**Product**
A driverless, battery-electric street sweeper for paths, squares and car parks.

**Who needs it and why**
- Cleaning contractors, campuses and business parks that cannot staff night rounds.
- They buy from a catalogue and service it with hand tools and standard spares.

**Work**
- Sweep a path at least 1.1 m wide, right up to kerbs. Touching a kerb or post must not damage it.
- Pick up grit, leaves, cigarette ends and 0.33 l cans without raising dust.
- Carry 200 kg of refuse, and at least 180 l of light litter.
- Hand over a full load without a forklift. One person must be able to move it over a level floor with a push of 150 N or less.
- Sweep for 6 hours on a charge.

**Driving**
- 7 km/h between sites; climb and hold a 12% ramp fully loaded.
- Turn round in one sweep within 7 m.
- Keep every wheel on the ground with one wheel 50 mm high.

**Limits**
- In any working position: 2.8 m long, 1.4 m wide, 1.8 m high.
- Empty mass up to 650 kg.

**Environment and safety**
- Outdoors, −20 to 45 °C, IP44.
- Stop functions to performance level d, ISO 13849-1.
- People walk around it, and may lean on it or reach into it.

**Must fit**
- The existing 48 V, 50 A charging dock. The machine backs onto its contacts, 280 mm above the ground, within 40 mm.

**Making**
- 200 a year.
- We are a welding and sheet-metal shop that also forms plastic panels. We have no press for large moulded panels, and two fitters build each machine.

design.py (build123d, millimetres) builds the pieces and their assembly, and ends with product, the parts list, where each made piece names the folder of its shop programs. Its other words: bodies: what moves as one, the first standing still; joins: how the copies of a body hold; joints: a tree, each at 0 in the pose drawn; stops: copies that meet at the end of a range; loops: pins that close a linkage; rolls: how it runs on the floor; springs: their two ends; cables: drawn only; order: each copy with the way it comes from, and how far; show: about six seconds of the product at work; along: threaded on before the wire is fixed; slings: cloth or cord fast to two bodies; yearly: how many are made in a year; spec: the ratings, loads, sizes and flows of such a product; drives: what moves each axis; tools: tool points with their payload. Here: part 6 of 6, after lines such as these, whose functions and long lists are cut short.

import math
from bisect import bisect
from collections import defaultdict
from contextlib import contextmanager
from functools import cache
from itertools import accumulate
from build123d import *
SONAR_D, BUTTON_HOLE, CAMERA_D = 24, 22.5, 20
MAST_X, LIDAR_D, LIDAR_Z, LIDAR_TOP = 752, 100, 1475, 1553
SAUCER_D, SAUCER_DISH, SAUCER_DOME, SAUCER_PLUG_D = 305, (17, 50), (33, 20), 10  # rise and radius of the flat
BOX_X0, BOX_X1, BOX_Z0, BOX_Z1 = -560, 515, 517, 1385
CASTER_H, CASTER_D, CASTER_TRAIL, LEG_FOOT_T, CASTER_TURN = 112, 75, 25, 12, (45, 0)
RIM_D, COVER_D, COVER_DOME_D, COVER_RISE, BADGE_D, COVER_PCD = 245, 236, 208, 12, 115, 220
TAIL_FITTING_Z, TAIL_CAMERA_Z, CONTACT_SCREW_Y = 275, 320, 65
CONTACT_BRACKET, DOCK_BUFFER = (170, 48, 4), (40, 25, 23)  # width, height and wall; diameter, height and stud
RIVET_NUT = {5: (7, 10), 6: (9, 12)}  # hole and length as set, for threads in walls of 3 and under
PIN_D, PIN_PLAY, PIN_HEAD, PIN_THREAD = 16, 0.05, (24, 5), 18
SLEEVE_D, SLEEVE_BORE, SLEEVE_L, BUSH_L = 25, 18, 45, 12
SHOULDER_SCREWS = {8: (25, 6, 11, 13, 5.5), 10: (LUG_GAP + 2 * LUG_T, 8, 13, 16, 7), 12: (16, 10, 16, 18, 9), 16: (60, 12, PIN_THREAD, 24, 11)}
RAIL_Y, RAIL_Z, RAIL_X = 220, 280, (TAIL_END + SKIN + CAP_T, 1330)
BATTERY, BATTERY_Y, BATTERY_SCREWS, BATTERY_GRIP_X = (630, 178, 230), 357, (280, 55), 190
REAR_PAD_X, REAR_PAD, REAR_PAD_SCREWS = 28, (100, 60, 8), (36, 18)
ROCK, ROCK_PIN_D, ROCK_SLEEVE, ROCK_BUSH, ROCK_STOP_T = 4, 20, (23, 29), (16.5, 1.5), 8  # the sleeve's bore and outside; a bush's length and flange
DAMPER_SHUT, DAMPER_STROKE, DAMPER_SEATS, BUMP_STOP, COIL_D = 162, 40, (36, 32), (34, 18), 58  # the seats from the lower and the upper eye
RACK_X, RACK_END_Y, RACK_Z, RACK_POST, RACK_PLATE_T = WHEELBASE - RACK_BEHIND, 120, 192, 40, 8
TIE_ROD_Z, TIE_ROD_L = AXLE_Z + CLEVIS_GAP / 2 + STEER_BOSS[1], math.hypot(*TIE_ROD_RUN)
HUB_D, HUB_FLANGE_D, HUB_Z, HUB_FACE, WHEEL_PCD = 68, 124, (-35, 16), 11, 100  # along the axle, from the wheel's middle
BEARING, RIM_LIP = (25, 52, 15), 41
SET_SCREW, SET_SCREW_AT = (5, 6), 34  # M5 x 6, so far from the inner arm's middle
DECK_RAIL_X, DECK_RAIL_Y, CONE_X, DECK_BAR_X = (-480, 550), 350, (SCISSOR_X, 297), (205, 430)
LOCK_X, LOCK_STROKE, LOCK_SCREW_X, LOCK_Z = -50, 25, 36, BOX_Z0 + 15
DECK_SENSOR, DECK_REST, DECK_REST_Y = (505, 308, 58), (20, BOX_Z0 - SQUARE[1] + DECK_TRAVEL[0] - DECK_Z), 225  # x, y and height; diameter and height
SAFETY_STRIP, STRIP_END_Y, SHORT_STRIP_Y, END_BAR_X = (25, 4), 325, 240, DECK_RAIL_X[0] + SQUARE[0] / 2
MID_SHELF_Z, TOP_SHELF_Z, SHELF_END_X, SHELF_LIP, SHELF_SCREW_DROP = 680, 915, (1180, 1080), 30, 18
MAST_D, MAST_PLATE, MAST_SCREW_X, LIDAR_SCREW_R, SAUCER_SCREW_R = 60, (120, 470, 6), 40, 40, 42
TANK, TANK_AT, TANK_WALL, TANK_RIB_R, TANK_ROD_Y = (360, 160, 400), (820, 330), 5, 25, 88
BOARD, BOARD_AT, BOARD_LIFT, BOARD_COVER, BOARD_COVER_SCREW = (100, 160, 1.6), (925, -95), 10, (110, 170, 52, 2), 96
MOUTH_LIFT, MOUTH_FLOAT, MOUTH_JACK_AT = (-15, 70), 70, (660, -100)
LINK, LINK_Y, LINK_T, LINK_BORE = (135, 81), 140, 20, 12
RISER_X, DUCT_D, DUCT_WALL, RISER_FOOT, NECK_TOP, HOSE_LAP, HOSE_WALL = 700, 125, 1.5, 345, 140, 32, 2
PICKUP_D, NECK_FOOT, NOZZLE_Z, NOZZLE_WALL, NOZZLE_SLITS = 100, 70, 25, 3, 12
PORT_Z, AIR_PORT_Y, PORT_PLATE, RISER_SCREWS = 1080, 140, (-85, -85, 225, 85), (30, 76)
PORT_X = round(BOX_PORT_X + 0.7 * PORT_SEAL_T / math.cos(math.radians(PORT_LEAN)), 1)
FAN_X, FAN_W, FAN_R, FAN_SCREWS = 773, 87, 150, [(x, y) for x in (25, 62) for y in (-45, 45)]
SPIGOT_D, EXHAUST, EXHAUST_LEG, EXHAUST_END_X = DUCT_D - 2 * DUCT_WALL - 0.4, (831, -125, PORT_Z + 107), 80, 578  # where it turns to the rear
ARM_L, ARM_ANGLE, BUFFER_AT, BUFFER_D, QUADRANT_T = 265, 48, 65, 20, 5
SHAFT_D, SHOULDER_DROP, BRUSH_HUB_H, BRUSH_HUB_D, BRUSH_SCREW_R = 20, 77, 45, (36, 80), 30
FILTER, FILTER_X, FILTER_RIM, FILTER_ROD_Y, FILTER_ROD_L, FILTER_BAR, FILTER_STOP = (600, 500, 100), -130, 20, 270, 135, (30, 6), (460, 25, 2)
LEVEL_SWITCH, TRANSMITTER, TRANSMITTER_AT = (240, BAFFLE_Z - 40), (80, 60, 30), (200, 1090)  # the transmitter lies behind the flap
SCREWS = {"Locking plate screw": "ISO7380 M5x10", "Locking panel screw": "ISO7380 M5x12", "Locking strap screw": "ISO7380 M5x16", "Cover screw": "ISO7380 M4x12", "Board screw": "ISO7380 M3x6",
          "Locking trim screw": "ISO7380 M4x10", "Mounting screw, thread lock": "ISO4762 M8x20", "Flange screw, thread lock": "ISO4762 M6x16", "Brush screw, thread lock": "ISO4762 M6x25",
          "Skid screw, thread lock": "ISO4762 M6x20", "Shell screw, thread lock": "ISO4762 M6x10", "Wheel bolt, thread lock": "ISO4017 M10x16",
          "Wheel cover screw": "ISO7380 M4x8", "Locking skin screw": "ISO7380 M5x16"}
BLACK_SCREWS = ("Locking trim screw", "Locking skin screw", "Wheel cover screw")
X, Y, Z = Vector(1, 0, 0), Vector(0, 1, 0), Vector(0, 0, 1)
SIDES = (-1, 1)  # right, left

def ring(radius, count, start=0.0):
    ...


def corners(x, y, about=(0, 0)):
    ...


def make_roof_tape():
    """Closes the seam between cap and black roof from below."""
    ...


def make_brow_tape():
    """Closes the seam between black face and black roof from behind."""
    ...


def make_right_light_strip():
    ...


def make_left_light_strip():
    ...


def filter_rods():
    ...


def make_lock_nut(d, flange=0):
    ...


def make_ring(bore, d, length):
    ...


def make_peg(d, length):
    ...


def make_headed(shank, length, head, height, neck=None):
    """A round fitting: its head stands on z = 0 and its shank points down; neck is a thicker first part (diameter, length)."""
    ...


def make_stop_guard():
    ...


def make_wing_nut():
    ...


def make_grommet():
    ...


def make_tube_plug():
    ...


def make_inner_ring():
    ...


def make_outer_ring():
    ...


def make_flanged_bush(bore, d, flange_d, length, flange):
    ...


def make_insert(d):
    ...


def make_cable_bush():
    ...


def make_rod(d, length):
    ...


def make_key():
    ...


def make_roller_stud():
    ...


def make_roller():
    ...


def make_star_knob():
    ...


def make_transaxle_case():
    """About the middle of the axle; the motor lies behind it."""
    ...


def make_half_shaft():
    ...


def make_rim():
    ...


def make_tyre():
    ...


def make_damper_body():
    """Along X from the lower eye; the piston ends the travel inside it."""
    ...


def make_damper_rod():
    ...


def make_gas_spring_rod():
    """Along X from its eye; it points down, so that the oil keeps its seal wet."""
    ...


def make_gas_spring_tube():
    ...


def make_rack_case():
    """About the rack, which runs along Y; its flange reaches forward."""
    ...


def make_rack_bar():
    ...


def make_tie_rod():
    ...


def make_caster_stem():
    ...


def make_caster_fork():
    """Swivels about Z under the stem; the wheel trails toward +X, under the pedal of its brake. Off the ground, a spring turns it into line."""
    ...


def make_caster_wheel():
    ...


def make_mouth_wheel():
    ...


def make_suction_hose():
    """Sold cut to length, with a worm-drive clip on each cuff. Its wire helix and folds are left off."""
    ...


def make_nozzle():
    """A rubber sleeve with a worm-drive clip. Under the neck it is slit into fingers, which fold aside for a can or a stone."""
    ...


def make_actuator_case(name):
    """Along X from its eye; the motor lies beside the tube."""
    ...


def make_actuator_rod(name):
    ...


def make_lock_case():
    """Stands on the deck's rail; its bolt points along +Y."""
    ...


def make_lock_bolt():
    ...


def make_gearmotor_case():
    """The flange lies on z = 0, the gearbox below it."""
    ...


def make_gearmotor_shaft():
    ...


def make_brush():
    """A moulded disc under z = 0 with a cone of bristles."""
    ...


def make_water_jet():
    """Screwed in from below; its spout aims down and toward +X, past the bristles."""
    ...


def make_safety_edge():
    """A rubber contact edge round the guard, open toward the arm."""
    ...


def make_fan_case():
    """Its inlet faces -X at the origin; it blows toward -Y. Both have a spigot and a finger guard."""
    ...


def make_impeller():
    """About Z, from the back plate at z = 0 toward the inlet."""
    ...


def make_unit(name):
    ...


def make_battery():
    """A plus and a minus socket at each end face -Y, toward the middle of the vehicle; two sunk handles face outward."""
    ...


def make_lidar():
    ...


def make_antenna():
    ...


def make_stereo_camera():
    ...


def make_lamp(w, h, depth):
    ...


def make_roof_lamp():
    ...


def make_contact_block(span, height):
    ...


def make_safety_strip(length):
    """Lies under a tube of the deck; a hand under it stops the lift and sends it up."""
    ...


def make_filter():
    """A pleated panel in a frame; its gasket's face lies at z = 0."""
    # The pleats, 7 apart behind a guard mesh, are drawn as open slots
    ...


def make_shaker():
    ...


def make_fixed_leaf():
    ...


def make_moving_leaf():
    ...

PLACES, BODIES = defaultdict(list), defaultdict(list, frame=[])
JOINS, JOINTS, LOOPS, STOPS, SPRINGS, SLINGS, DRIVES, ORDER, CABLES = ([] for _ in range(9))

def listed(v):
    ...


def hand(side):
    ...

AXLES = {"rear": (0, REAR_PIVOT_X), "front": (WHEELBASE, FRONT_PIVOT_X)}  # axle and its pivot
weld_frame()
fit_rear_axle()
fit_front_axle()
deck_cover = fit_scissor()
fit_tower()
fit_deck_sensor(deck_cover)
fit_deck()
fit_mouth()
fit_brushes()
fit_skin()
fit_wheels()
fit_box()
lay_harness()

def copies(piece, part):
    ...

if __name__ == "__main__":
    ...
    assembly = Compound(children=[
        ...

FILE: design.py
        *copies("Dock buffer", make_headed(8, DOCK_BUFFER[2], *DOCK_BUFFER[:2])),  # Dock buffer
        *copies("Grommet", make_grommet()),  # Grommet
        *copies("Blanking plug", make_headed(SAUCER_PLUG_D + 0.2, 5, 14, 1)),  # Blanking plug
        *copies("Roof seam tape", make_roof_tape()),  # Roof seam tape
        *copies("Brow seam tape", make_brow_tape()),  # Brow seam tape
        *copies("Tube plug", make_tube_plug()),  # Tube plug
        *copies("Filter rod, thread lock", make_rod(8, FILTER_ROD_L)),  # Filter rod, thread lock
        *copies("Filter nut", make_wing_nut()),  # Filter nut
        *copies("Gas spring rod", make_gas_spring_rod()),  # Gas spring rod
        *copies("Gas spring tube", make_gas_spring_tube()),  # Gas spring tube
        *copies("Eye nut", make_lock_nut(8)),  # Eye nut
        *copies("Tank nut", make_lock_nut(6)),  # Tank nut
        *copies("Hub nut", make_lock_nut(16)),  # Hub nut
        *copies("Hub washer", make_ring(16.5, 33, 6)),  # Hub washer
        *copies("Tank rod", make_rod(6, 430)),  # Tank rod
        *copies("Board standoff", make_ring(3, 4.2, BOARD_LIFT)),  # Board standoff
        *copies("Flap magnet", make_peg(10, 3)),  # Flap magnet
        *copies("Hub bearing 2RS inner ring", make_inner_ring()),  # Hub bearing 2RS inner ring
        *copies("Hub bearing 2RS outer ring", make_outer_ring()),  # Hub bearing 2RS outer ring
        *copies("Pivot nut", make_lock_nut(12, 26)),  # Pivot nut
        *copies("Pivot bush", make_flanged_bush(PIN_D, SLEEVE_BORE, 24, BUSH_L, 1)),  # Pivot bush
        *copies("Rocker bush", make_flanged_bush(ROCK_PIN_D, ROCK_SLEEVE[0], ROCK_SLEEVE[1], *ROCK_BUSH)),  # Rocker bush
        *copies("Link bush", make_ring(10.02, LINK_BORE, LINK_T)),  # Link bush

        *copies("Brush key", make_key()),  # Brush key
        *copies("Brush washer", make_ring(8.4, 32, 3)),  # Brush washer
        *copies("Roller stud", make_roller_stud()),  # Roller stud
        *copies("Roller", make_roller()),  # Roller
        *copies("Swing buffer", make_ring(12, BUFFER_D, SHOULDER_SCREWS[12][0])),  # Swing buffer
        *copies("Hatch lock", make_headed(6, 10, 18, 3)),  # Hatch lock
        *copies("Hatch insert", make_insert(6)),  # Hatch insert
        *copies("Trim insert", make_insert(4)),  # Trim insert
        *copies("Cable bush", make_cable_bush()),  # Cable bush
        *copies("Gate knob", make_star_knob()),  # Gate knob
        *copies("Fixed hinge leaf", make_fixed_leaf()),  # Fixed hinge leaf
        *copies("Moving hinge leaf", make_moving_leaf()),  # Moving hinge leaf
        *copies("Transaxle case", make_transaxle_case()),  # Transaxle case
        *copies("Half shaft", make_half_shaft()),  # Half shaft
        *copies("Rim", make_rim()),  # Rim
        *copies("Tyre", make_tyre()),  # Tyre
        *copies("Damper body", make_damper_body()),  # Damper body
        *copies("Spring collar", make_ring(36, COIL_D + 4, 8)),  # Spring collar
        *copies("Damper rod", make_damper_rod()),  # Damper rod
        *copies("Bump stop", make_ring(12, *BUMP_STOP)),  # Bump stop
        *copies("Steering rack case", make_rack_case()),  # Steering rack case
        *copies("Steering rack bar", make_rack_bar()),  # Steering rack bar
        *copies("Tie rod", make_tie_rod()),  # Tie rod
        *copies("Caster stem", make_caster_stem()),  # Caster stem
        *copies("Caster fork", make_caster_fork()),  # Caster fork
        *copies("Caster wheel", make_caster_wheel()),  # Caster wheel
        *copies("Mouth wheel", make_mouth_wheel()),  # Mouth wheel
        *copies("Suction hose", make_suction_hose()),  # Suction hose
        *copies("Nozzle", make_nozzle()),  # Nozzle
        *copies("Deck actuator case", make_actuator_case("Deck actuator")),  # Deck actuator case
        *copies("Deck actuator rod", make_actuator_rod("Deck actuator")),  # Deck actuator rod
        *copies("Mouth actuator case", make_actuator_case("Mouth actuator")),  # Mouth actuator case
        *copies("Mouth actuator rod", make_actuator_rod("Mouth actuator")),  # Mouth actuator rod
        *copies("Brush actuator case", make_actuator_case("Brush actuator")),  # Brush actuator case
        *copies("Brush actuator rod", make_actuator_rod("Brush actuator")),  # Brush actuator rod
        *copies("Lock case", make_lock_case()),  # Lock case
        *copies("Lock bolt", make_lock_bolt()),  # Lock bolt
        *copies("Gearmotor case", make_gearmotor_case()),  # Gearmotor case
        *copies("Gearmotor shaft", make_gearmotor_shaft()),  # Gearmotor shaft
        *copies("Brush", make_brush()),  # Brush
        *copies("Water jet", make_water_jet()),  # Water jet
        *copies("Safety edge", make_safety_edge()),  # Safety edge
        *copies("Fan case", make_fan_case()),  # Fan case
        *copies("Fan impeller", make_impeller()),  # Fan impeller
        *copies("Filter cartridge", make_filter()),  # Filter cartridge
        *copies("Shaker", make_shaker()),  # Shaker
        *copies("Vent plug", make_headed(25.8, 12, 44, 14)),  # Vent plug
        *copies("Suction fitting", make_headed(10, TANK[2] - 12, 32, 18, (25.8, 12))),  # Suction fitting
        *copies("Float valve", make_headed(22, 80, 32, 18, (25.8, 12))),  # Float valve
        *copies("Fill coupling", make_headed(22, 26, 30, 6)),  # Fill coupling
        *copies("Drain valve", make_headed(22, 26, 30, 2)),  # Drain valve
        *copies("Battery", make_battery()),  # Battery
        *copies("Traction controller", make_unit("Traction controller")),  # Traction controller
        *copies("Water pump", make_unit("Water pump")),  # Water pump
        *copies("Converter 24 V", make_unit("Converter 24 V")),  # Converter 24 V
        *copies("Main contactor", make_unit("Main contactor")),  # Main contactor
        *copies("Second contactor", make_unit("Second contactor")),  # Second contactor
        *copies("Fuse box", make_unit("Fuse box")),  # Fuse box
        *copies("Service switch", make_unit("Service switch")),  # Service switch
        *copies("Drive distributor", make_unit("Drive distributor")),  # Drive distributor
        *copies("Converter 12 V", make_unit("Converter 12 V")),  # Converter 12 V
        *copies("Autonomy computer", make_unit("Autonomy computer")),  # Autonomy computer
        *copies("Router", make_unit("Router")),  # Router
        *copies("Safety relay", make_unit("Safety relay")),  # Safety relay
        *copies("Stop receiver", make_unit("Stop receiver")),  # Stop receiver
        *copies("Stop transmitter", make_lamp(*TRANSMITTER)),  # Stop transmitter
        *copies("Level switch", make_headed(22, 26, 30, 8)),  # Level switch
        *copies("Sensor hub", make_unit("Sensor hub")),  # Sensor hub
        *copies("Speaker", make_unit("Speaker")),  # Speaker
        *copies("Lidar", make_lidar()),  # Lidar
        *copies("Antenna", make_antenna()),  # Antenna
        *copies("Stereo camera", make_stereo_camera()),  # Stereo camera
        *copies("Camera", make_headed(CAMERA_D - 0.2, 22, 26, 4)),  # Camera
        *copies("Scoop camera", make_peg(CAMERA_D, 12)),  # Scoop camera
        *copies("Sonar", make_headed(SONAR_D - 0.2, 18, 28, 1.5)),  # Sonar
        *copies("Stop button", make_headed(22, 30, 34, 14)),  # Stop button
        *copies("Key switch", make_headed(22, 26, 54, 6)),  # Key switch
        *copies("Stop guard", make_stop_guard()),  # Stop guard
        *copies("Ring nut", make_ring(22, 28, 6)),  # Ring nut
        *copies("Right light strip", make_right_light_strip()),  # Right light strip
        *copies("Left light strip", make_left_light_strip()),  # Left light strip
        *copies("Tail lamp", make_lamp(50, 100, 8)),  # Tail lamp
        *copies("Roof lamp", make_roof_lamp()),  # Roof lamp
        *copies("Box lamp", make_lamp(400, 24, 16)),  # Box lamp
        *copies("Rear display", make_lamp(480, 300, 16)),  # Rear display
        *copies("Side reflector", make_peg(56, 2)),  # Side reflector
        *copies("Sill reflector", make_peg(44, 2)),  # Sill reflector
        *copies("Charging contacts", make_contact_block(CONTACT_SCREW_Y, 14)),  # Charging contacts
        *copies("Deck contacts", make_contact_block(LOCK_SCREW_X, 16)),  # Deck contacts
        *copies("Box contacts", make_lamp(54, 30, 14)),  # Box contacts
        *copies("Deck sensor", make_contact_block(LOCK_SCREW_X, DECK_SENSOR[2])),  # Deck sensor
        *copies("Safety strip", make_safety_strip(DECK_RAIL_X[1] - DECK_RAIL_X[0])),  # Safety strip
        *copies("Cross safety strip", make_safety_strip(2 * STRIP_END_Y)),  # Cross safety strip
        *copies("Short safety strip", make_safety_strip(STRIP_END_Y - SHORT_STRIP_Y)),  # Short safety strip
    ])

STEEL, S355, C45, STAINLESS, ALUMINIUM = "mild steel S235", "structural steel S355", "steel C45", "stainless steel 304", "aluminium 5052-H32"
ASA, PA12, EPDM = "ASA", "PA12", "rubber EPDM"
WHITE, BLACK, GLOSS_BLACK, SLATE, RUBBER = "#f2f3f5 plastic", "#17181b plastic", "#08080a plastic", "#232a3a plastic", "black rubber"
WHITE_PAINT, BLACK_PAINT, GREY_PAINT, ZINC, BRIGHT = "#f2f3f5 paint", "#141517 paint", "#62666a paint", "zinc steel", "stainless steel"
PITCH = {4: 0.7, 5: 0.8, 6: 1, 8: 1.25, 10: 1.5, 12: 1.75, 16: 2}
TRANSAXLE = "transaxle gear motor 48 V 2 kW, 25:1, 140 N m at the axle, brushless with encoder and a second, safety-rated one, differential, spring brake 16 N m"
STEERING = "steering rack actuator, brushless motor 48 V 350 W, worm 18:1, with absolute encoder and driver, CAN"
JACK = "linear actuator 24 V {} W, {} N, stroke {}, self-locking screw, potentiometer and limit switches"
DECK_JACK, MOUTH_JACK, BRUSH_JACK = JACK.format(200, 8000, 110) + ", push only, hand crank socket, driver with CAN and a wired enable for lowering", JACK.format(30, 500, 90), JACK.format(70, 3000, 60)
GEARMOTOR = "brushless gear motor 24 V 100 W 25:1 with Hall encoder and driver, CAN"
FAN = "centrifugal fan 48 V 1.2 kW, 5500 rpm, 840 m3/h at 3 kPa, with brushless motor, Hall encoder and driver, CAN"
BOX_LOCK_UNIT = "electric lock bolt actuator 24 V 10 W, stroke 25, with position encoder, end switches and driver, CAN"
WHEEL, CASTER, DAMPER = "wheel 330 x 90, foam-filled tyre on an 8 inch rim", "self-aligning swivel caster 75, 150 kg, M12 stem, with brake", "coil-over damper 202, stroke 40, with bump stop"
HUB_BEARING, GAS_SPRING = "ball bearing 6205-2RS", "gas spring 8/18, 150 N, stroke 300, with eyes"
RIBBON = "self-adhesive safety ribbon switch 25 x 4 x {}, for an 8.2 kOhm loop"
CAM_FOLLOWER, TORQUE_HINGE = "cam follower KR32, M12 x 1.5 stud", "torque hinge 60 x 60, 10 N m, 90 degree stop"


def tapped(d, spots, way, depth, pitch=None):
    return [{"male": False, "d": d, "pitch": pitch or PITCH[d], "from": listed(spot), "to": listed(Vector(spot) + way * depth)} for spot in spots]


def threaded(d, start, end, pitch=None):
    return [{"male": True, "d": d, "pitch": pitch or PITCH[d], "from": [0, 0, start], "to": [0, 0, end]}]


def made(material, finish, threads=None):
    return {"material": material, "finish": finish, **({"threads": threads} if threads else {})}


def bought(name, *facts):
    return {"bought": name, **dict(zip(("material", "finish", "grams", "threads"), facts))}


def shoulder_screw(d, grams):
    shoulder, thread, length, *_ = SHOULDER_SCREWS[d]
    return bought(f"ISO 7379 shoulder screw {d} x {shoulder}, M{thread}", "steel", ZINC, grams, threaded(thread, -shoulder, -shoulder - length))


PIECES = {
    # Frame and tower
    "Frame rail": made(STEEL, BLACK_PAINT),
    "Rail cap": made(STEEL, BLACK_PAINT),
    "Cross member": made(STEEL, BLACK_PAINT),
    "Hanger": made(STEEL, BLACK_PAINT),
    "Contact bracket": made(STEEL, BLACK_PAINT),
    "Well plate": made(STEEL, BLACK_PAINT),
    "Stub post": made(STEEL, BLACK_PAINT),
    "Outrigger": made(STEEL, BLACK_PAINT),
    "Floor bar": made(STEEL, BLACK_PAINT),
    "Bar cap": made(STEEL, BLACK_PAINT),
    "Damper bar": made(STEEL, BLACK_PAINT),
    "Bulkhead": made(STEEL, BLACK_PAINT),
    "Battery tray": made(STEEL, BLACK_PAINT),
    "Deck cover": made(STEEL, BLACK_PAINT),
    "Tower floor": made(STEEL, BLACK_PAINT),
    "Splash plate": made(ALUMINIUM, BLACK_PAINT),
    "Riser collar": made(EPDM, RUBBER),
    "Rear post": made(STEEL, BLACK_PAINT),
    "Front post": made(STEEL, BLACK_PAINT),
    "Head bar": made(STEEL, BLACK_PAINT),
    "Middle shelf": made(STEEL, BLACK_PAINT),
    "Upper shelf": made(STEEL, BLACK_PAINT),
    "Shell stay": made(STEEL, BLACK_PAINT),
    "Stay foot": made(STEEL, BLACK_PAINT),
    "Front foot": made(STEEL, BLACK_PAINT),
    "Mast plate": made(STEEL, BLACK_PAINT),
    "Mast": made(STEEL, BLACK_PAINT),
    "Lidar flange": made(STEEL, BLACK_PAINT),
    "Tank seat": made(STEEL, BLACK_PAINT),
    "Tank bar": made(STEEL, BLACK_PAINT),
    "Jack post": made(S355, BLACK_PAINT),
    "Back wall": made(ALUMINIUM, BLACK_PAINT),
    "Water tank": made("HDPE", "#e4e2d6 plastic"),
    "Actuator board": made("FR4", "green plastic"),
    "Board cover": made(PA12, BLACK_PAINT),
    "Board gasket": made("foam", "black foam"),
    # Pivots
    "Clevis": made(STEEL, BLACK_PAINT),
    "Pivot sleeve": made(STEEL, BLACK_PAINT),
    "Pin boss": made(STEEL, BLACK_PAINT),
    "Eye lug": made(STEEL, BLACK_PAINT),
    "Spring tab": made(STEEL, BLACK_PAINT),
    "Link eye": made(STEEL, BLACK_PAINT),
    "Threaded boss": made(STEEL, BLACK_PAINT, tapped(12, [(0, 0, SLEEVE_L / 2)], -Z, SLEEVE_L)),
    "Roller boss": made(STEEL, BLACK_PAINT, tapped(12, [(0, 0, SLEEVE_L / 2 - 11)], -Z, SLEEVE_L - 11, 1.5)),
    "Stop boss": made(STEEL, BLACK_PAINT),
    "Steering boss": made(STEEL, BLACK_PAINT),
    "Scissor pin": made(C45, ZINC),
    # Axles
    "Swing arm": made(S355, BLACK_PAINT),
    "Axle pad": made(S355, BLACK_PAINT),
    "Front beam": made(S355, BLACK_PAINT),
    "Front swing arm": made(S355, BLACK_PAINT),
    "Cradle bar": made(S355, BLACK_PAINT),
    "Rocker pin": made(S355, BLACK_PAINT),
    "Rocker sleeve": made(S355, BLACK_PAINT),
    "Rocker stop": made(S355, BLACK_PAINT),
    "Damper lug": made(STEEL, BLACK_PAINT),
    "Rack post": made(STEEL, BLACK_PAINT),
    "Thrust pad": made("PA6", BLACK),
    "Right knuckle": made(S355, BLACK_PAINT),
    "Left knuckle": made(S355, BLACK_PAINT),
    "Rack plate": made(STEEL, BLACK_PAINT),
    "Skirt rail": made(STEEL, BLACK_PAINT),
    "Stub axle": made(S355, BLACK_PAINT),
    "Front hub": made(C45, ZINC),
    "Bearing spacer": made(C45, ZINC),
    "Rear spring": made("spring steel", "#b0281e paint"),
    "Front spring": made("spring steel", "#b0281e paint"),
    "Skirt strap": made(STEEL, ZINC),
    "Guide skirt": made("silicone", "#d9d4bd rubber"),
    # Deck
    "Scissor arm": made(STEEL, BLACK_PAINT),
    "Inner tie": made(STEEL, BLACK_PAINT),
    "Outer tie": made(STEEL, BLACK_PAINT),
    "Roller track": made(S355, BLACK_PAINT),
    "Deck rail": made(STEEL, GREY_PAINT),
    "Cone bar": made(STEEL, GREY_PAINT),
    "Deck bar": made(STEEL, GREY_PAINT),
    "Deck end bar": made(STEEL, GREY_PAINT),
    "Locating cone": made(C45, ZINC),
    "Rub pad": made(EPDM, RUBBER),
    "Rail pad": made(EPDM, RUBBER),
    # Mouth and ducts
    "Mouth hood": made(STAINLESS, BRIGHT),
    "Mouth side": made(STAINLESS, BRIGHT),
    "Mouth neck": made(STAINLESS, BRIGHT),
    "Mouth lug": made(STAINLESS, BRIGHT),
    "Mouth vane": made(STAINLESS, BRIGHT),
    "Vane strap": made(STAINLESS, BRIGHT),
    "Link lug": made(STAINLESS, BRIGHT),
    "Mouth link": made(STEEL, ZINC),
    "Flap strap": made(STAINLESS, BRIGHT),
    "Riser": made(STAINLESS, BRIGHT),
    "Port tube": made(STAINLESS, BRIGHT),
    "Riser flange": made(STAINLESS, BRIGHT),
    "Air duct": made(STAINLESS, BRIGHT),
    "Exhaust bend": made(STAINLESS, BRIGHT),
    "Exhaust pipe": made(STAINLESS, BRIGHT),
    "Mouth skid": made("acetal (POM)", BLACK),
    "Front flap": made(EPDM, RUBBER),
    "Rear flap": made(EPDM, RUBBER),
    "Port plate": made(ALUMINIUM, BLACK_PAINT),
    "Port seal": made("foam", "black foam"),
    # Brush gear
    "Carrier plate": made(STEEL, GREY_PAINT),
    "Carrier beam": made(STEEL, BLACK_PAINT),
    "Carrier tie": made(STEEL, BLACK_PAINT),
    "Float link": made(STEEL, BLACK_PAINT),
    "Float quadrant": made(STEEL, BLACK_PAINT),
    "Swing quadrant": made(STEEL, BLACK_PAINT),
    "Brush arm": made(STEEL, BLACK_PAINT),
    "Brush guard": made(STEEL, BLACK_PAINT),
    "Motor cover": made("aluminium 3003-H14", "#4a4d55 paint"),
    "Brush hub": made(C45, ZINC),
    "Arm spring": made("spring steel", BLACK_PAINT),
    # Skin
    "Right door": made(ASA, WHITE),
    "Left door": made(ASA, WHITE),
    "Right pillar": made(ASA, WHITE),
    "Left pillar": made(ASA, WHITE),
    "Tower hatch": made(ASA, WHITE),
    "Right surround": made(ASA, BLACK),
    "Left surround": made(ASA, BLACK),
    "Right cheek": made(ASA, WHITE),
    "Left cheek": made(ASA, WHITE),
    "Hood": made(ASA, WHITE),
    "Nose bezel": made(ASA, "#4a4640 plastic"),
    "Roof cap": made(ASA, WHITE),
    "Rear panel": made(ASA, WHITE),
    "Middle panel": made(ASA, WHITE),
    "Seam strip": made(ASA, WHITE),
    "Tail cover": made(ASA, WHITE),
    "Saucer dish": made(ASA, WHITE),
    "Saucer dome": made(ASA, WHITE),
    "Number plate": made(ASA, WHITE),
    "Black face": made(ASA, GLOSS_BLACK),
    "Black roof": made(ASA, GLOSS_BLACK),
    "Right arch trim": made(ASA, SLATE),
    "Left arch trim": made(ASA, SLATE),
    "Right bumper": made(ASA, SLATE),
    "Left bumper": made(ASA, SLATE),
    "Sill trim": made(ASA, SLATE),
    "Front sill trim": made(ASA, SLATE),
    "Wheel cover": made(ASA, "#5b6678 plastic"),
    "Hub badge": made(ASA, BLACK),
    "Right scoop": made(PA12, WHITE_PAINT),
    "Left scoop": made(PA12, WHITE_PAINT),
    "Pod": made(PA12, BLACK_PAINT),
    "Pedestal": made(ASA, GLOSS_BLACK),
    # Box
    "Box rail": made(STEEL, WHITE_PAINT),
    "Socket channel": made(STEEL, WHITE_PAINT),
    "Box sill": made(STEEL, WHITE_PAINT),
    "Box hoop": made(STEEL, WHITE_PAINT),
    "Box post": made(STEEL, WHITE_PAINT),
    "Box bar": made(STEEL, WHITE_PAINT),
    "Hinge bar": made(STEEL, WHITE_PAINT),
    "Leg": made(STEEL, WHITE_PAINT),
    "Leg plate": made(STEEL, WHITE_PAINT),
    "Leg foot": made(STEEL, WHITE_PAINT),
    "Box flap": made(STEEL, WHITE_PAINT),
    "Box roof": made(ALUMINIUM, WHITE_PAINT),
    "Tailgate": made(ALUMINIUM, WHITE_PAINT),
    "Gate rib": made(ALUMINIUM, WHITE_PAINT),
    "Liner tub": made(STAINLESS, BRIGHT),
    "Liner lid": made(STAINLESS, BRIGHT),
    "Liner post": made(STAINLESS, BRIGHT),
    "Liner beam": made(STAINLESS, BRIGHT),
    "Inlet collar": made(STAINLESS, BRIGHT),
    "Port collar": made(STAINLESS, BRIGHT),
    "Filter shelf": made(STAINLESS, BRIGHT),
    "Baffle": made(STAINLESS, BRIGHT),
    "Uptake": made(STAINLESS, BRIGHT),
    "Uptake bend": made(STAINLESS, BRIGHT),
    "Filter bar": made(STAINLESS, BRIGHT),
    "Filter stop": made(STAINLESS, BRIGHT),
    "Filter spider": made(STAINLESS, BRIGHT, tapped(8, [(x, y, 4) for x, y in filter_rods()], -Z, 4)),
    "Gate gasket": made("foam", "black foam"),
    "Bonding tape": made("foam", "black foam"),
    "Right box side": made(ASA, WHITE),
    "Left box side": made(ASA, WHITE),
    "Box hatch": made(ASA, WHITE),
    "Hatch ledge": made(ASA, WHITE),
    "Flap ledge": made(ASA, WHITE),
    # Bought: fasteners and bearings
    "Strut screw, thread lock": shoulder_screw(8, 17),
    "Eye bolt": shoulder_screw(10, 33),
    "Load pin": bought("load pin 10 x 30, M8, 10 kN, with amplifier, CAN, IP67", "stainless steel", BRIGHT, 55, threaded(8, -SHOULDER_SCREWS[10][0], -SHOULDER_SCREWS[10][0] - SHOULDER_SCREWS[10][2])),
    "Wheel pin, thread lock": shoulder_screw(10, 33),
    "Shoulder screw, thread lock": shoulder_screw(12, 39),
    "Pivot pin": shoulder_screw(PIN_D, 142),
    "Rivet nut M5": bought("blind rivet nut M5, flush head, knurled", "stainless steel", BRIGHT, 1.6, tapped(5, [(0, 0, -3)], -Z, RIVET_NUT[5][1] - 3)),
    "Rivet nut M6": bought("blind rivet nut M6, flush head, knurled", "stainless steel", BRIGHT, 3.4, tapped(6, [(0, 0, -3)], -Z, RIVET_NUT[6][1] - 3)),
    "Floor lead entry": bought("split multi-lead entry seal 70 x 380, pierced to each lead", EPDM, RUBBER, 210),
    "Rear entry strip": bought("split cable entry strip 18 x 132, five leads", EPDM, RUBBER, 13),
    "Front entry strip": bought("split cable entry strip 18 x 132, six leads", EPDM, RUBBER, 13),
    "Splash seal": bought("self-adhesive bulb edge seal for 3 mm sheet, cut to the splash plate", EPDM, RUBBER, 75),
    "Middle edge guard": bought("edge guard, cut to the middle shelf's window", EPDM, RUBBER, 18),
    "Upper edge guard": bought("edge guard, cut to the upper shelf's window", EPDM, RUBBER, 9),
    "Deck edge guard": bought("edge guard, cut to the deck's window", EPDM, RUBBER, 9),
    "Wide washer": bought("ISO 7093 washer 6.4 x 18", "stainless steel", BRIGHT, 3),
    "Panel sleeve": bought("flanged spacer sleeve 5.2 x 7 x 3, flange 15, blackened", "stainless steel", "dark steel", 2.2),
    "Deck rest": bought("nylon foot 20 x 10 with M5 x 10 stud, thread lock", "PA6", BLACK, 5, threaded(5, 0, -RIVET_NUT[5][1])),
    "Dock buffer": bought("rubber buffer 40 x 25 on a steel plate, M8 x 23 stud with a nylon patch", "rubber", RUBBER, 55, threaded(8, 0, -DOCK_BUFFER[2])),
    "Grommet": bought("cable grommet 10", EPDM, RUBBER, 0.4),
    "Blanking plug": bought("rubber blanking plug 10", EPDM, "#f2f3f5 rubber", 0.6),
    "Roof seam tape": bought("butyl sealing tape 30 x 2, cut to the roof's seam", "rubber", RUBBER, 60),
    "Brow seam tape": bought("butyl sealing tape 30 x 2, cut to the brow's seam", "rubber", RUBBER, 55),
    "Tube plug": bought("ribbed tube plug 40 x 40", "TPE", BLACK, 10),
    "Filter rod, thread lock": bought(f"ROD M8x{FILTER_ROD_L}", "stainless steel", BRIGHT),
    "Filter nut": bought("DIN315 M8", "stainless steel", BRIGHT),
    "Gas spring rod": bought(GAS_SPRING, "steel", "chrome", 160),
    "Gas spring tube": bought(GAS_SPRING, "steel", BLACK_PAINT, 230),
    "Set screw, thread lock": bought("ISO4026 M{}x{}".format(*SET_SCREW), "stainless steel", BRIGHT),
    "Eye nut": bought("ISO7040 M8"),
    "Tank nut": bought("ISO7040 M6"),
    "Hub nut": bought("ISO7040 M16"),
    "Hub washer": bought("hardened washer 16.5 x 33 x 6", "steel", ZINC, 30),
    "Tank rod": bought("ROD M6x430"),
    "Board standoff": bought("STANDOFF M3x10"),
    "Flap magnet": bought("MAGNET 10x3"),
    "Hub bearing 2RS inner ring": bought(HUB_BEARING, "steel", "steel", 48),
    "Hub bearing 2RS outer ring": bought(HUB_BEARING, "steel", "steel", 80),
    "Pivot nut": bought("DIN 6926 M12 flanged lock nut", "steel", ZINC, 24, tapped(12, [(0, 0, 0)], Z, 14.4)),
    "Pivot bush": bought("flanged plain bush 16 x 18 x 12, PTFE lined", "bronze", "bronze", 7),
    "Rocker bush": bought("flanged plain bush 20 x 23 x 16.5, PTFE lined", "bronze", "bronze", 16),
    "Link bush": bought("plain bush 10 x 12 x 20, PTFE lined", "bronze", "bronze", 5),
    "Brush key": bought("DIN 6885 key 6 x 6 x 32", "steel", "steel", 9),
    "Brush washer": bought("shaft end washer 8.4 x 32 x 3", "steel", ZINC, 17),
    "Roller stud": bought(CAM_FOLLOWER, "steel", "steel", 45, threaded(12, -12, -25, 1.5)),
    "Roller": bought(CAM_FOLLOWER, "steel", "steel", 55),
    "Swing buffer": bought("polyurethane bush 12 x 20 x 16", "polyurethane", RUBBER, 4),
    "Hatch lock": bought("captive hatch screw M6 x 10, coin slot", "stainless steel", "dark grey paint", 8, threaded(6, 0, -10)),
    "Hatch insert": bought("INSERT M6x6"),
    "Trim insert": bought("INSERT M4x6"),
    "Cable bush": bought("snap bush 16 x 12 x 42", "TPE", BLACK, 4),
    "Gate knob": bought("DIN 6336 star knob M12 x 22", "PA6", BLACK, 45, threaded(12, 0, -22)),
    "Fixed hinge leaf": bought(TORQUE_HINGE, "stainless steel", BLACK_PAINT, 70),
    "Moving hinge leaf": bought(TORQUE_HINGE, "stainless steel", BLACK_PAINT, 60),
    # Bought: running gear and drives
    "Transaxle case": bought(TRANSAXLE, "aluminium", GREY_PAINT, 24000,
                                 tapped(8, [(REAR_PAD_X, y, z) for side in SIDES for y, z in corners(*REAR_PAD_SCREWS, (side * RAIL_Y, 0))], -X, 16)),
    "Half shaft": bought(TRANSAXLE, "steel", "steel", 2500, tapped(10, [(x, y, HUB_FACE) for x, y in ring(WHEEL_PCD / 2, 4)], -Z, 10)),
    "Rim": bought(WHEEL, "aluminium", "#8f96a3 paint", 1500, tapped(4, [(x, y, RIM_LIP) for x, y in ring(COVER_PCD / 2, 4, 45)], -Z, 6)),
    "Tyre": bought(WHEEL, "rubber", RUBBER, 3800),
    "Damper body": bought(DAMPER, "steel", BLACK_PAINT, 520,
                              [{"male": True, "d": 36, "pitch": 1.5, "from": [22, 0, 0], "to": [70, 0, 0]}]),
    "Spring collar": bought("threaded spring collar M36 x 1.5", "aluminium", "aluminium", 42, tapped(36, [(0, 0, 0)], Z, 8, 1.5)),
    "Damper rod": bought(DAMPER, "steel", "chrome", 190),
    "Bump stop": bought(DAMPER, "polyurethane", "#d9c98a rubber", 10),
    "Steering rack case": bought(STEERING, "aluminium", "aluminium", 4200),
    "Steering rack bar": bought(STEERING, "steel", "steel", 750, tapped(10, [(0, side * RACK_END_Y, TIE_ROD_Z - RACK_Z) for side in SIDES], -Z, 20)),
    "Tie rod": bought("adjustable tie rod with two sealed rod ends, 12 mm bore, 200 to 210 centres", "steel", ZINC, 230),
    "Caster stem": bought(CASTER, "steel", "dark steel", 180, threaded(12, 0, 16)),
    "Caster fork": bought(CASTER, "steel", BLACK_PAINT, 270),
    "Caster wheel": bought(CASTER, "polyurethane", BLACK, 130),
    "Mouth wheel": bought("wheel 80 x 25, polyurethane tread, plain bore 10", "polyurethane", BLACK, 110),
    "Suction hose": bought("suction hose 100, coated fabric on a wire helix, with a DIN 3017 worm-drive hose clip on each cuff", "fabric", RUBBER, 280),
    "Nozzle": bought("slit rubber suction cuff 100, with a DIN 3017 worm-drive hose clip", EPDM, RUBBER, 110),
    "Deck actuator case": bought(DECK_JACK, "aluminium", "dark grey paint", 4300),
    "Deck actuator rod": bought(DECK_JACK, "stainless steel", "chrome", 1100),
    "Mouth actuator case": bought(MOUTH_JACK, "aluminium", "dark grey paint", 750),
    "Mouth actuator rod": bought(MOUTH_JACK, "stainless steel", "chrome", 130),
    "Brush actuator case": bought(BRUSH_JACK, "aluminium", "dark grey paint", 1000),
    "Brush actuator rod": bought(BRUSH_JACK, "stainless steel", "chrome", 180),
    "Lock case": bought(BOX_LOCK_UNIT, "aluminium", BLACK_PAINT, 380),
    "Lock bolt": bought(BOX_LOCK_UNIT, "stainless steel", BRIGHT, 58),
    "Gearmotor case": bought(GEARMOTOR, "aluminium", "#9a8f52 paint", 2300),
    "Gearmotor shaft": bought(GEARMOTOR, "steel", "steel", 310, tapped(8, [(0, 0, 1 - SHOULDER_DROP - BRUSH_HUB_H)], Z, 20)),
    "Brush": bought("side brush 510, PP bristles on a disc", "PP", "#141418 rubber", 2400),
    "Water jet": bought("45 degree mist nozzle M10, 0.1 l/min, with anti-drip valve and hose barb", "brass", "brass", 30, threaded(10, 0, 10)),
    "Safety edge": bought("rubber safety edge 16 x 26, 8.2 kOhm, bent to 300", EPDM, RUBBER, 240),
    "Fan case": bought(FAN, "aluminium", "aluminium", 6500, tapped(5, [(x, y, TOP_SHELF_Z - PORT_Z) for x, y in FAN_SCREWS], Z, 8)),
    "Fan impeller": bought(FAN, "aluminium", "aluminium", 900),
    "Filter cartridge": bought("pleated polyester panel filter 600 x 500 x 100, 8 m2, washable, with guard mesh and gasket", "PET", "#eeeeea plastic", 4200),
    "Shaker": bought("vibration motor 24 V 25 W, IP67", "aluminium", "dark grey paint", 600),
    "Vent plug": bought("vented rubber tank plug 25", "rubber", BLACK, 20),
    "Suction fitting": bought("rubber tank grommet 25 with hose barb, dip tube and float switch", "rubber", BLACK, 60),
    "Float valve": bought("upright float valve with hose barb, in a rubber grommet 25", "rubber", BLACK, 50),
    "Fill coupling": bought("panel hose coupling with check valve, M22 x 1", "acetal (POM)", BLACK, 25, threaded(22, 0, -14, 1)),
    "Drain valve": bought("tank drain with screw cap, M22 x 1", "acetal (POM)", BLACK, 15, threaded(22, 0, -14, 1)),
    # Bought: electrics
    "Battery": bought("LiFePO4 battery 48 V 100 Ah with BMS protection and thermistors", "steel", "#27405f paint", 44000,
                          tapped(8, [(x, y, 0) for x, y in corners(*BATTERY_SCREWS)], Z, 21)),
    "Traction controller": bought("traction controller 48 V 120 A with brake output, two-channel safe torque off, CAN, IP65", "aluminium", "aluminium", 1500),
    "Water pump": bought("diaphragm pump 24 V 30 W, 1 l/min, with pressure bypass, IP65", "aluminium", BLACK_PAINT, 650),
    "Converter 24 V": bought("potted DC converter 48 V to 24 V 30 A, IP67", "aluminium", "aluminium", 900),
    "Main contactor": bought("main contactor 48 V 200 A with mirror contact, precharge and fused outputs, IP65", "aluminium", BLACK_PAINT, 900),
    "Second contactor": bought("sealed contactor 48 V 200 A with mirror contact, IP67", "aluminium", BLACK_PAINT, 450),
    "Fuse box": bought("battery fuse box 48 V 150 A, with a 60 A charging input behind a blocking diode, IP65", "aluminium", BLACK_PAINT, 300),
    "Service switch": bought("two-pole battery isolator switch 48 V 200 A, push-pull knob, with a fused 10 A tap, IP65", "aluminium", "#b0281e paint", 800),
    "Drive distributor": bought("sealed power and CAN distributor, 48 V 50 A and 24 V 30 A, a fuse to each outlet", "aluminium", BLACK_PAINT, 650),
    "Converter 12 V": bought("potted DC converter 48 V to 12 V 20 A, IP67", "aluminium", "aluminium", 400),
    "Autonomy computer": bought("fanless vehicle computer 12 V 90 W with CAN and inertial unit", "aluminium", "dark grey paint", 3000),
    "Router": bought("5G router and GNSS receiver 12 V 8 W, IP65", "aluminium", BLACK_PAINT, 400),
    "Safety relay": bought("programmable safety relay 12 V, PL d, two-channel inputs and outputs, safe speed monitor, CAN, IP65", "aluminium", "#d8b21c paint", 400),
    "Stop receiver": bought("safety radio receiver 12 V, PL d, two outputs, IP65", "aluminium", "#d8b21c paint", 220),
    "Stop transmitter": bought("safety radio transmitter, PL d, two-channel input, with its own protected cell and charger, IP67", "PA6", "#d8b21c plastic", 170),
    "Level switch": bought("capacitive level switch 24 V, M22 x 1, IP68", "PBT", BLACK, 35, threaded(22, 0, -14, 1)),
    "Sensor hub": bought("sensor hub 12 V: Ethernet, camera and sonar ports, IP65", "aluminium", "dark grey paint", 700),
    "Speaker": bought("weatherproof speaker 12 V 10 W", "aluminium", BLACK_PAINT, 400),
    "Lidar": bought("16-beam lidar 12 V 10 W", "aluminium", "#1c2a6a paint", 830,
                        tapped(5, [(x, y, 0) for x, y in ring(LIDAR_SCREW_R, 3)], Z, 14) + tapped(4, [(x, y, LIDAR_TOP - LIDAR_Z) for x, y in ring(SAUCER_SCREW_R, 3)], -Z, 7)),
    "Antenna": bought("GNSS and 5G antenna", "ABS", WHITE, 160),
    "Stereo camera": bought("stereo camera 5 V 3 W", "aluminium", GLOSS_BLACK, 110),
    "Camera": bought("fisheye camera 12 V, 20 mm", "aluminium", GLOSS_BLACK, 25),
    "Scoop camera": bought("bullet camera 12 V, 20 mm", "aluminium", GLOSS_BLACK, 15),
    "Sonar": bought("ultrasonic sensor 12 V, 24 mm", "PBT", "#30343a plastic", 18),
    "Stop button": bought("emergency stop button 22 mm, two channels", "PA6", "#c0281e plastic", 45, threaded(22, 0, -18, 1)),
    "Key switch": bought("key switch 22 mm with a bezel 54 and rain flap: off, on, reset", "stainless steel", "grey paint", 90, threaded(22, 0, -18, 1)),
    "Stop guard": bought("guard collar for a 22 mm stop button, 56", "stainless steel", BRIGHT, 30),
    "Ring nut": bought("ring nut M22 x 1", "PA6", BLACK, 2, tapped(22, [(0, 0, 0)], Z, 6, 1)),
    "Right light strip": bought("LED light strip 10 to 30 V 3 W, right", "PC", "#58b4ff plastic", 40),
    "Left light strip": bought("LED light strip 10 to 30 V 3 W, left", "PC", "#58b4ff plastic", 40),
    "Tail lamp": bought("LED tail lamp 10 to 30 V 2 W", "PC", "#2a55ff plastic", 45),
    "Roof lamp": bought("LED warning lamp 10 to 30 V 6 W", "PC", "#c81e32 plastic", 600),
    "Box lamp": bought("LED warning lamp bar 10 to 30 V 6 W", "PC", "#c81e32 plastic", 170),
    "Rear display": bought("LED display 10 to 30 V 15 W, CAN", "PC", GLOSS_BLACK, 1200),
    "Side reflector": bought("self-adhesive reflector 56", "acrylic", "#7d8a4a plastic", 6),
    "Sill reflector": bought("self-adhesive reflector 44", "acrylic", "#7d8a4a plastic", 4),
    "Charging contacts": bought("charging contact block 48 V 50 A", "PA6", BLACK, 150),
    "Deck contacts": bought("spring contact block, 10 poles 24 V", "PA6", BLACK, 70),
    "Box contacts": bought("contact pad, 10 poles 24 V", "PA6", BLACK, 40),
    "Deck sensor": bought("inductive safety sensor 12 V, two channels, reach 12", "PBT", "#d8b21c plastic", 140),
    "Safety strip": bought(RIBBON.format(1030), EPDM, RUBBER, 130),
    "Cross safety strip": bought(RIBBON.format(650), EPDM, RUBBER, 80),
    "Short safety strip": bought(RIBBON.format(85), EPDM, RUBBER, 11),
    **{use: bought(size, "stainless steel", "dark steel" if use in BLACK_SCREWS else BRIGHT) for use, size in SCREWS.items()},
}

DECK_UP = next(j["range"][1] for j in JOINTS if j["name"] == "deck actuator")
CASTERS_IN_LINE = {f"{hand(side)} {end} caster": side * (turn - 90) for end, turn in zip(AXLES, CASTER_TURN) for side in SIDES}

product = {
    "name": "Autonomous street sweeper robot with a swap box",
    "yearly": 200,
    "pieces": {name: facts if "bought" in facts else {"folder": name.lower().replace(" ", "_"), **facts} for name, facts in PIECES.items()},
    "bodies": dict(BODIES),
    "joins": JOINS,
    "joints": JOINTS,
    "loops": LOOPS,
    "stops": STOPS,
    "springs": SPRINGS,
    "slings": SLINGS,
    "drives": DRIVES,
    # 48 V: two 100 Ah packs, 150 A fuse box, two-pole service switch, two contactors in series; plus and minus are 35 mm2 each. It draws 86 A with all at rated power, and 180 A for seconds.
    #   The charging contacts feed the fuse box through a diode, and are dead off the dock.
    #   Behind the contactors: traction controller 120 A (three phases of 25 mm2; brake and encoder, 7 mm), 24 V converter 30 A, drive distributor 45 A (2 x 10 mm2).
    # Drive distributor: takes 48 V, 24 V, the computer's CAN and the relay's enable for lowering. One lead with supply and CAN pair runs to the driver in each of steering rack (48 V 15 A),
    #   fan (48 V 30 A), both brush motors (24 V 8 A) and deck actuator (24 V 11 A); each reports its encoder or potentiometer. The deck moves only while the brushes rest.
    #   The load pin at the deck actuator's foot weighs the box. At 200 kg of refuse, or when the level switch under the baffle is covered, the robot stops sweeping and swaps the box.
    # Actuator board, 24 V 10 A, on CAN: bridges for the mouth and brush actuators, with their potentiometers; switches for pump and lamps; the tank's float switch.
    #   Its logic, all lamps and the display also take 12 V 4 A from the standby plug, so that they stay lit when the contactors are open.
    #   Its deck lead takes 24 V and CAN to both box locks, which report their end switches; the robot sweeps only with both shut.
    #   The contact block passes on CAN, ground and two switched outputs, dead until a box is seated: one for the shaker, one for display, box lamp, level switch and the transmitter's charger.
    # 12 V, 20 A, from the service switch's fused tap: the board's standby plug and the computer, and from that router, speaker, safety relay with stop receiver, and sensor hub
    #   (lidar, cameras, two sonar chains; the tail's hang on the computer).
    # Stop circuit, all in two channels to the safety relay:
    #   Emergency stop, never muted: both tower buttons by wire, and the box's by safety radio, whether the box is carried or stands on its legs; a lost radio link counts as pressed.
    #     The relay drops both contactors, whose mirror contacts it reads back, and opens the traction controller's torque-off lead, which also closes the spring brake. Only the key resets it.
    #   Brush edges: torque off and brake; the robot may then back away at creep speed.
    #   Ribbon switches under the deck, in series by four-core jumpers: the relay takes away the enable for lowering, and the deck rises by 50. Power stays on, and nothing latches.
    #     The actuator only pushes, so the empty deck comes down by its own weight and can be lifted by hand; without power, a hand crank works it.
    #   Box loop, over four poles of the contact block: open while the deck is up, it stops travel only, and the deck can always be lowered.
    #     While the deck sensor sees the deck down, the robot may drive without a box; the relay then watches the axle's safety encoder, and stops it above 0.3 m/s.
    # Water: fill coupling, float valve, 20 litre tank, dip tube, pump, two mist nozzles. The pump runs a quarter of the time, so that the tank lasts a shift; in frost it is run empty
    #   and the robot sweeps dry. Plugs, ties and the water hoses' clips are not drawn
    "cables": CABLES,
    "order": ORDER,
    "rolls": {"along": [1, 0, 0], "wheels": [[f"{end} {hand(side)} wheel", f"Tyre-{1 + 2 * k + (side > 0)}"] for k, end in enumerate(AXLES) for side in SIDES]},
    "tools": [{"on": "Cone bar-2", "at": [CONE_X[1], 0, BOX_Z0], "payload_kg": 200}],
    "show": [{"move": {"deck actuator": DECK_UP, **CASTERS_IN_LINE}, "seconds": 1.5},
             {"move": {"right box lock": LOCK_STROKE, "left box lock": LOCK_STROKE, "brush actuator": 3, "mouth actuator": -0.8, "mouth float.slide": 0}, "seconds": 0.5},
             {"move": {"roll": 600, "right brush": 720, "left brush": 720, "fan": 2160, "steering": 35, "left brush arm": -20}, "seconds": 2, "steady": True},
             {"move": {"roll": 1200, "right brush": 1440, "left brush": 1440, "fan": 4320, "steering": -35, "left brush arm": 0, "right brush arm": 20, "right brush link": 3}, "seconds": 2, "steady": True},
             {"move": {"brush actuator": -33, "mouth actuator": MOUTH_LIFT[1], "mouth float.slide": 0, "steering": 0, "right brush arm": 0, "right brush link": 0}, "seconds": 1}],
    # Floor, splash plate and their seals shut the tower against the road. It is ventilated through the doors; ip holds for the sealed units and the covered board in it
    "spec": {"size": [2495, 1254, 1604], "grams": 550000, "volts": 48, "watts": 1500, "run_hours": 6, "ip": 44, "use": "vehicle, outdoor", "celsius": [-20, 45],
             "flows": [{"of": "air", "bar": 0.03, "in": [RISER_X, 0, NECK_FOOT + 10], "out": [PORT_X + 30, 0, PORT_Z], "bore": 90},
                       {"of": "air", "bar": 0.03, "in": [RISER_X, 0, NECK_FOOT + 10], "out": [EXHAUST_END_X + 20, *EXHAUST[1:]], "open": {"deck actuator": DECK_UP}, "bore": 8}]},
}
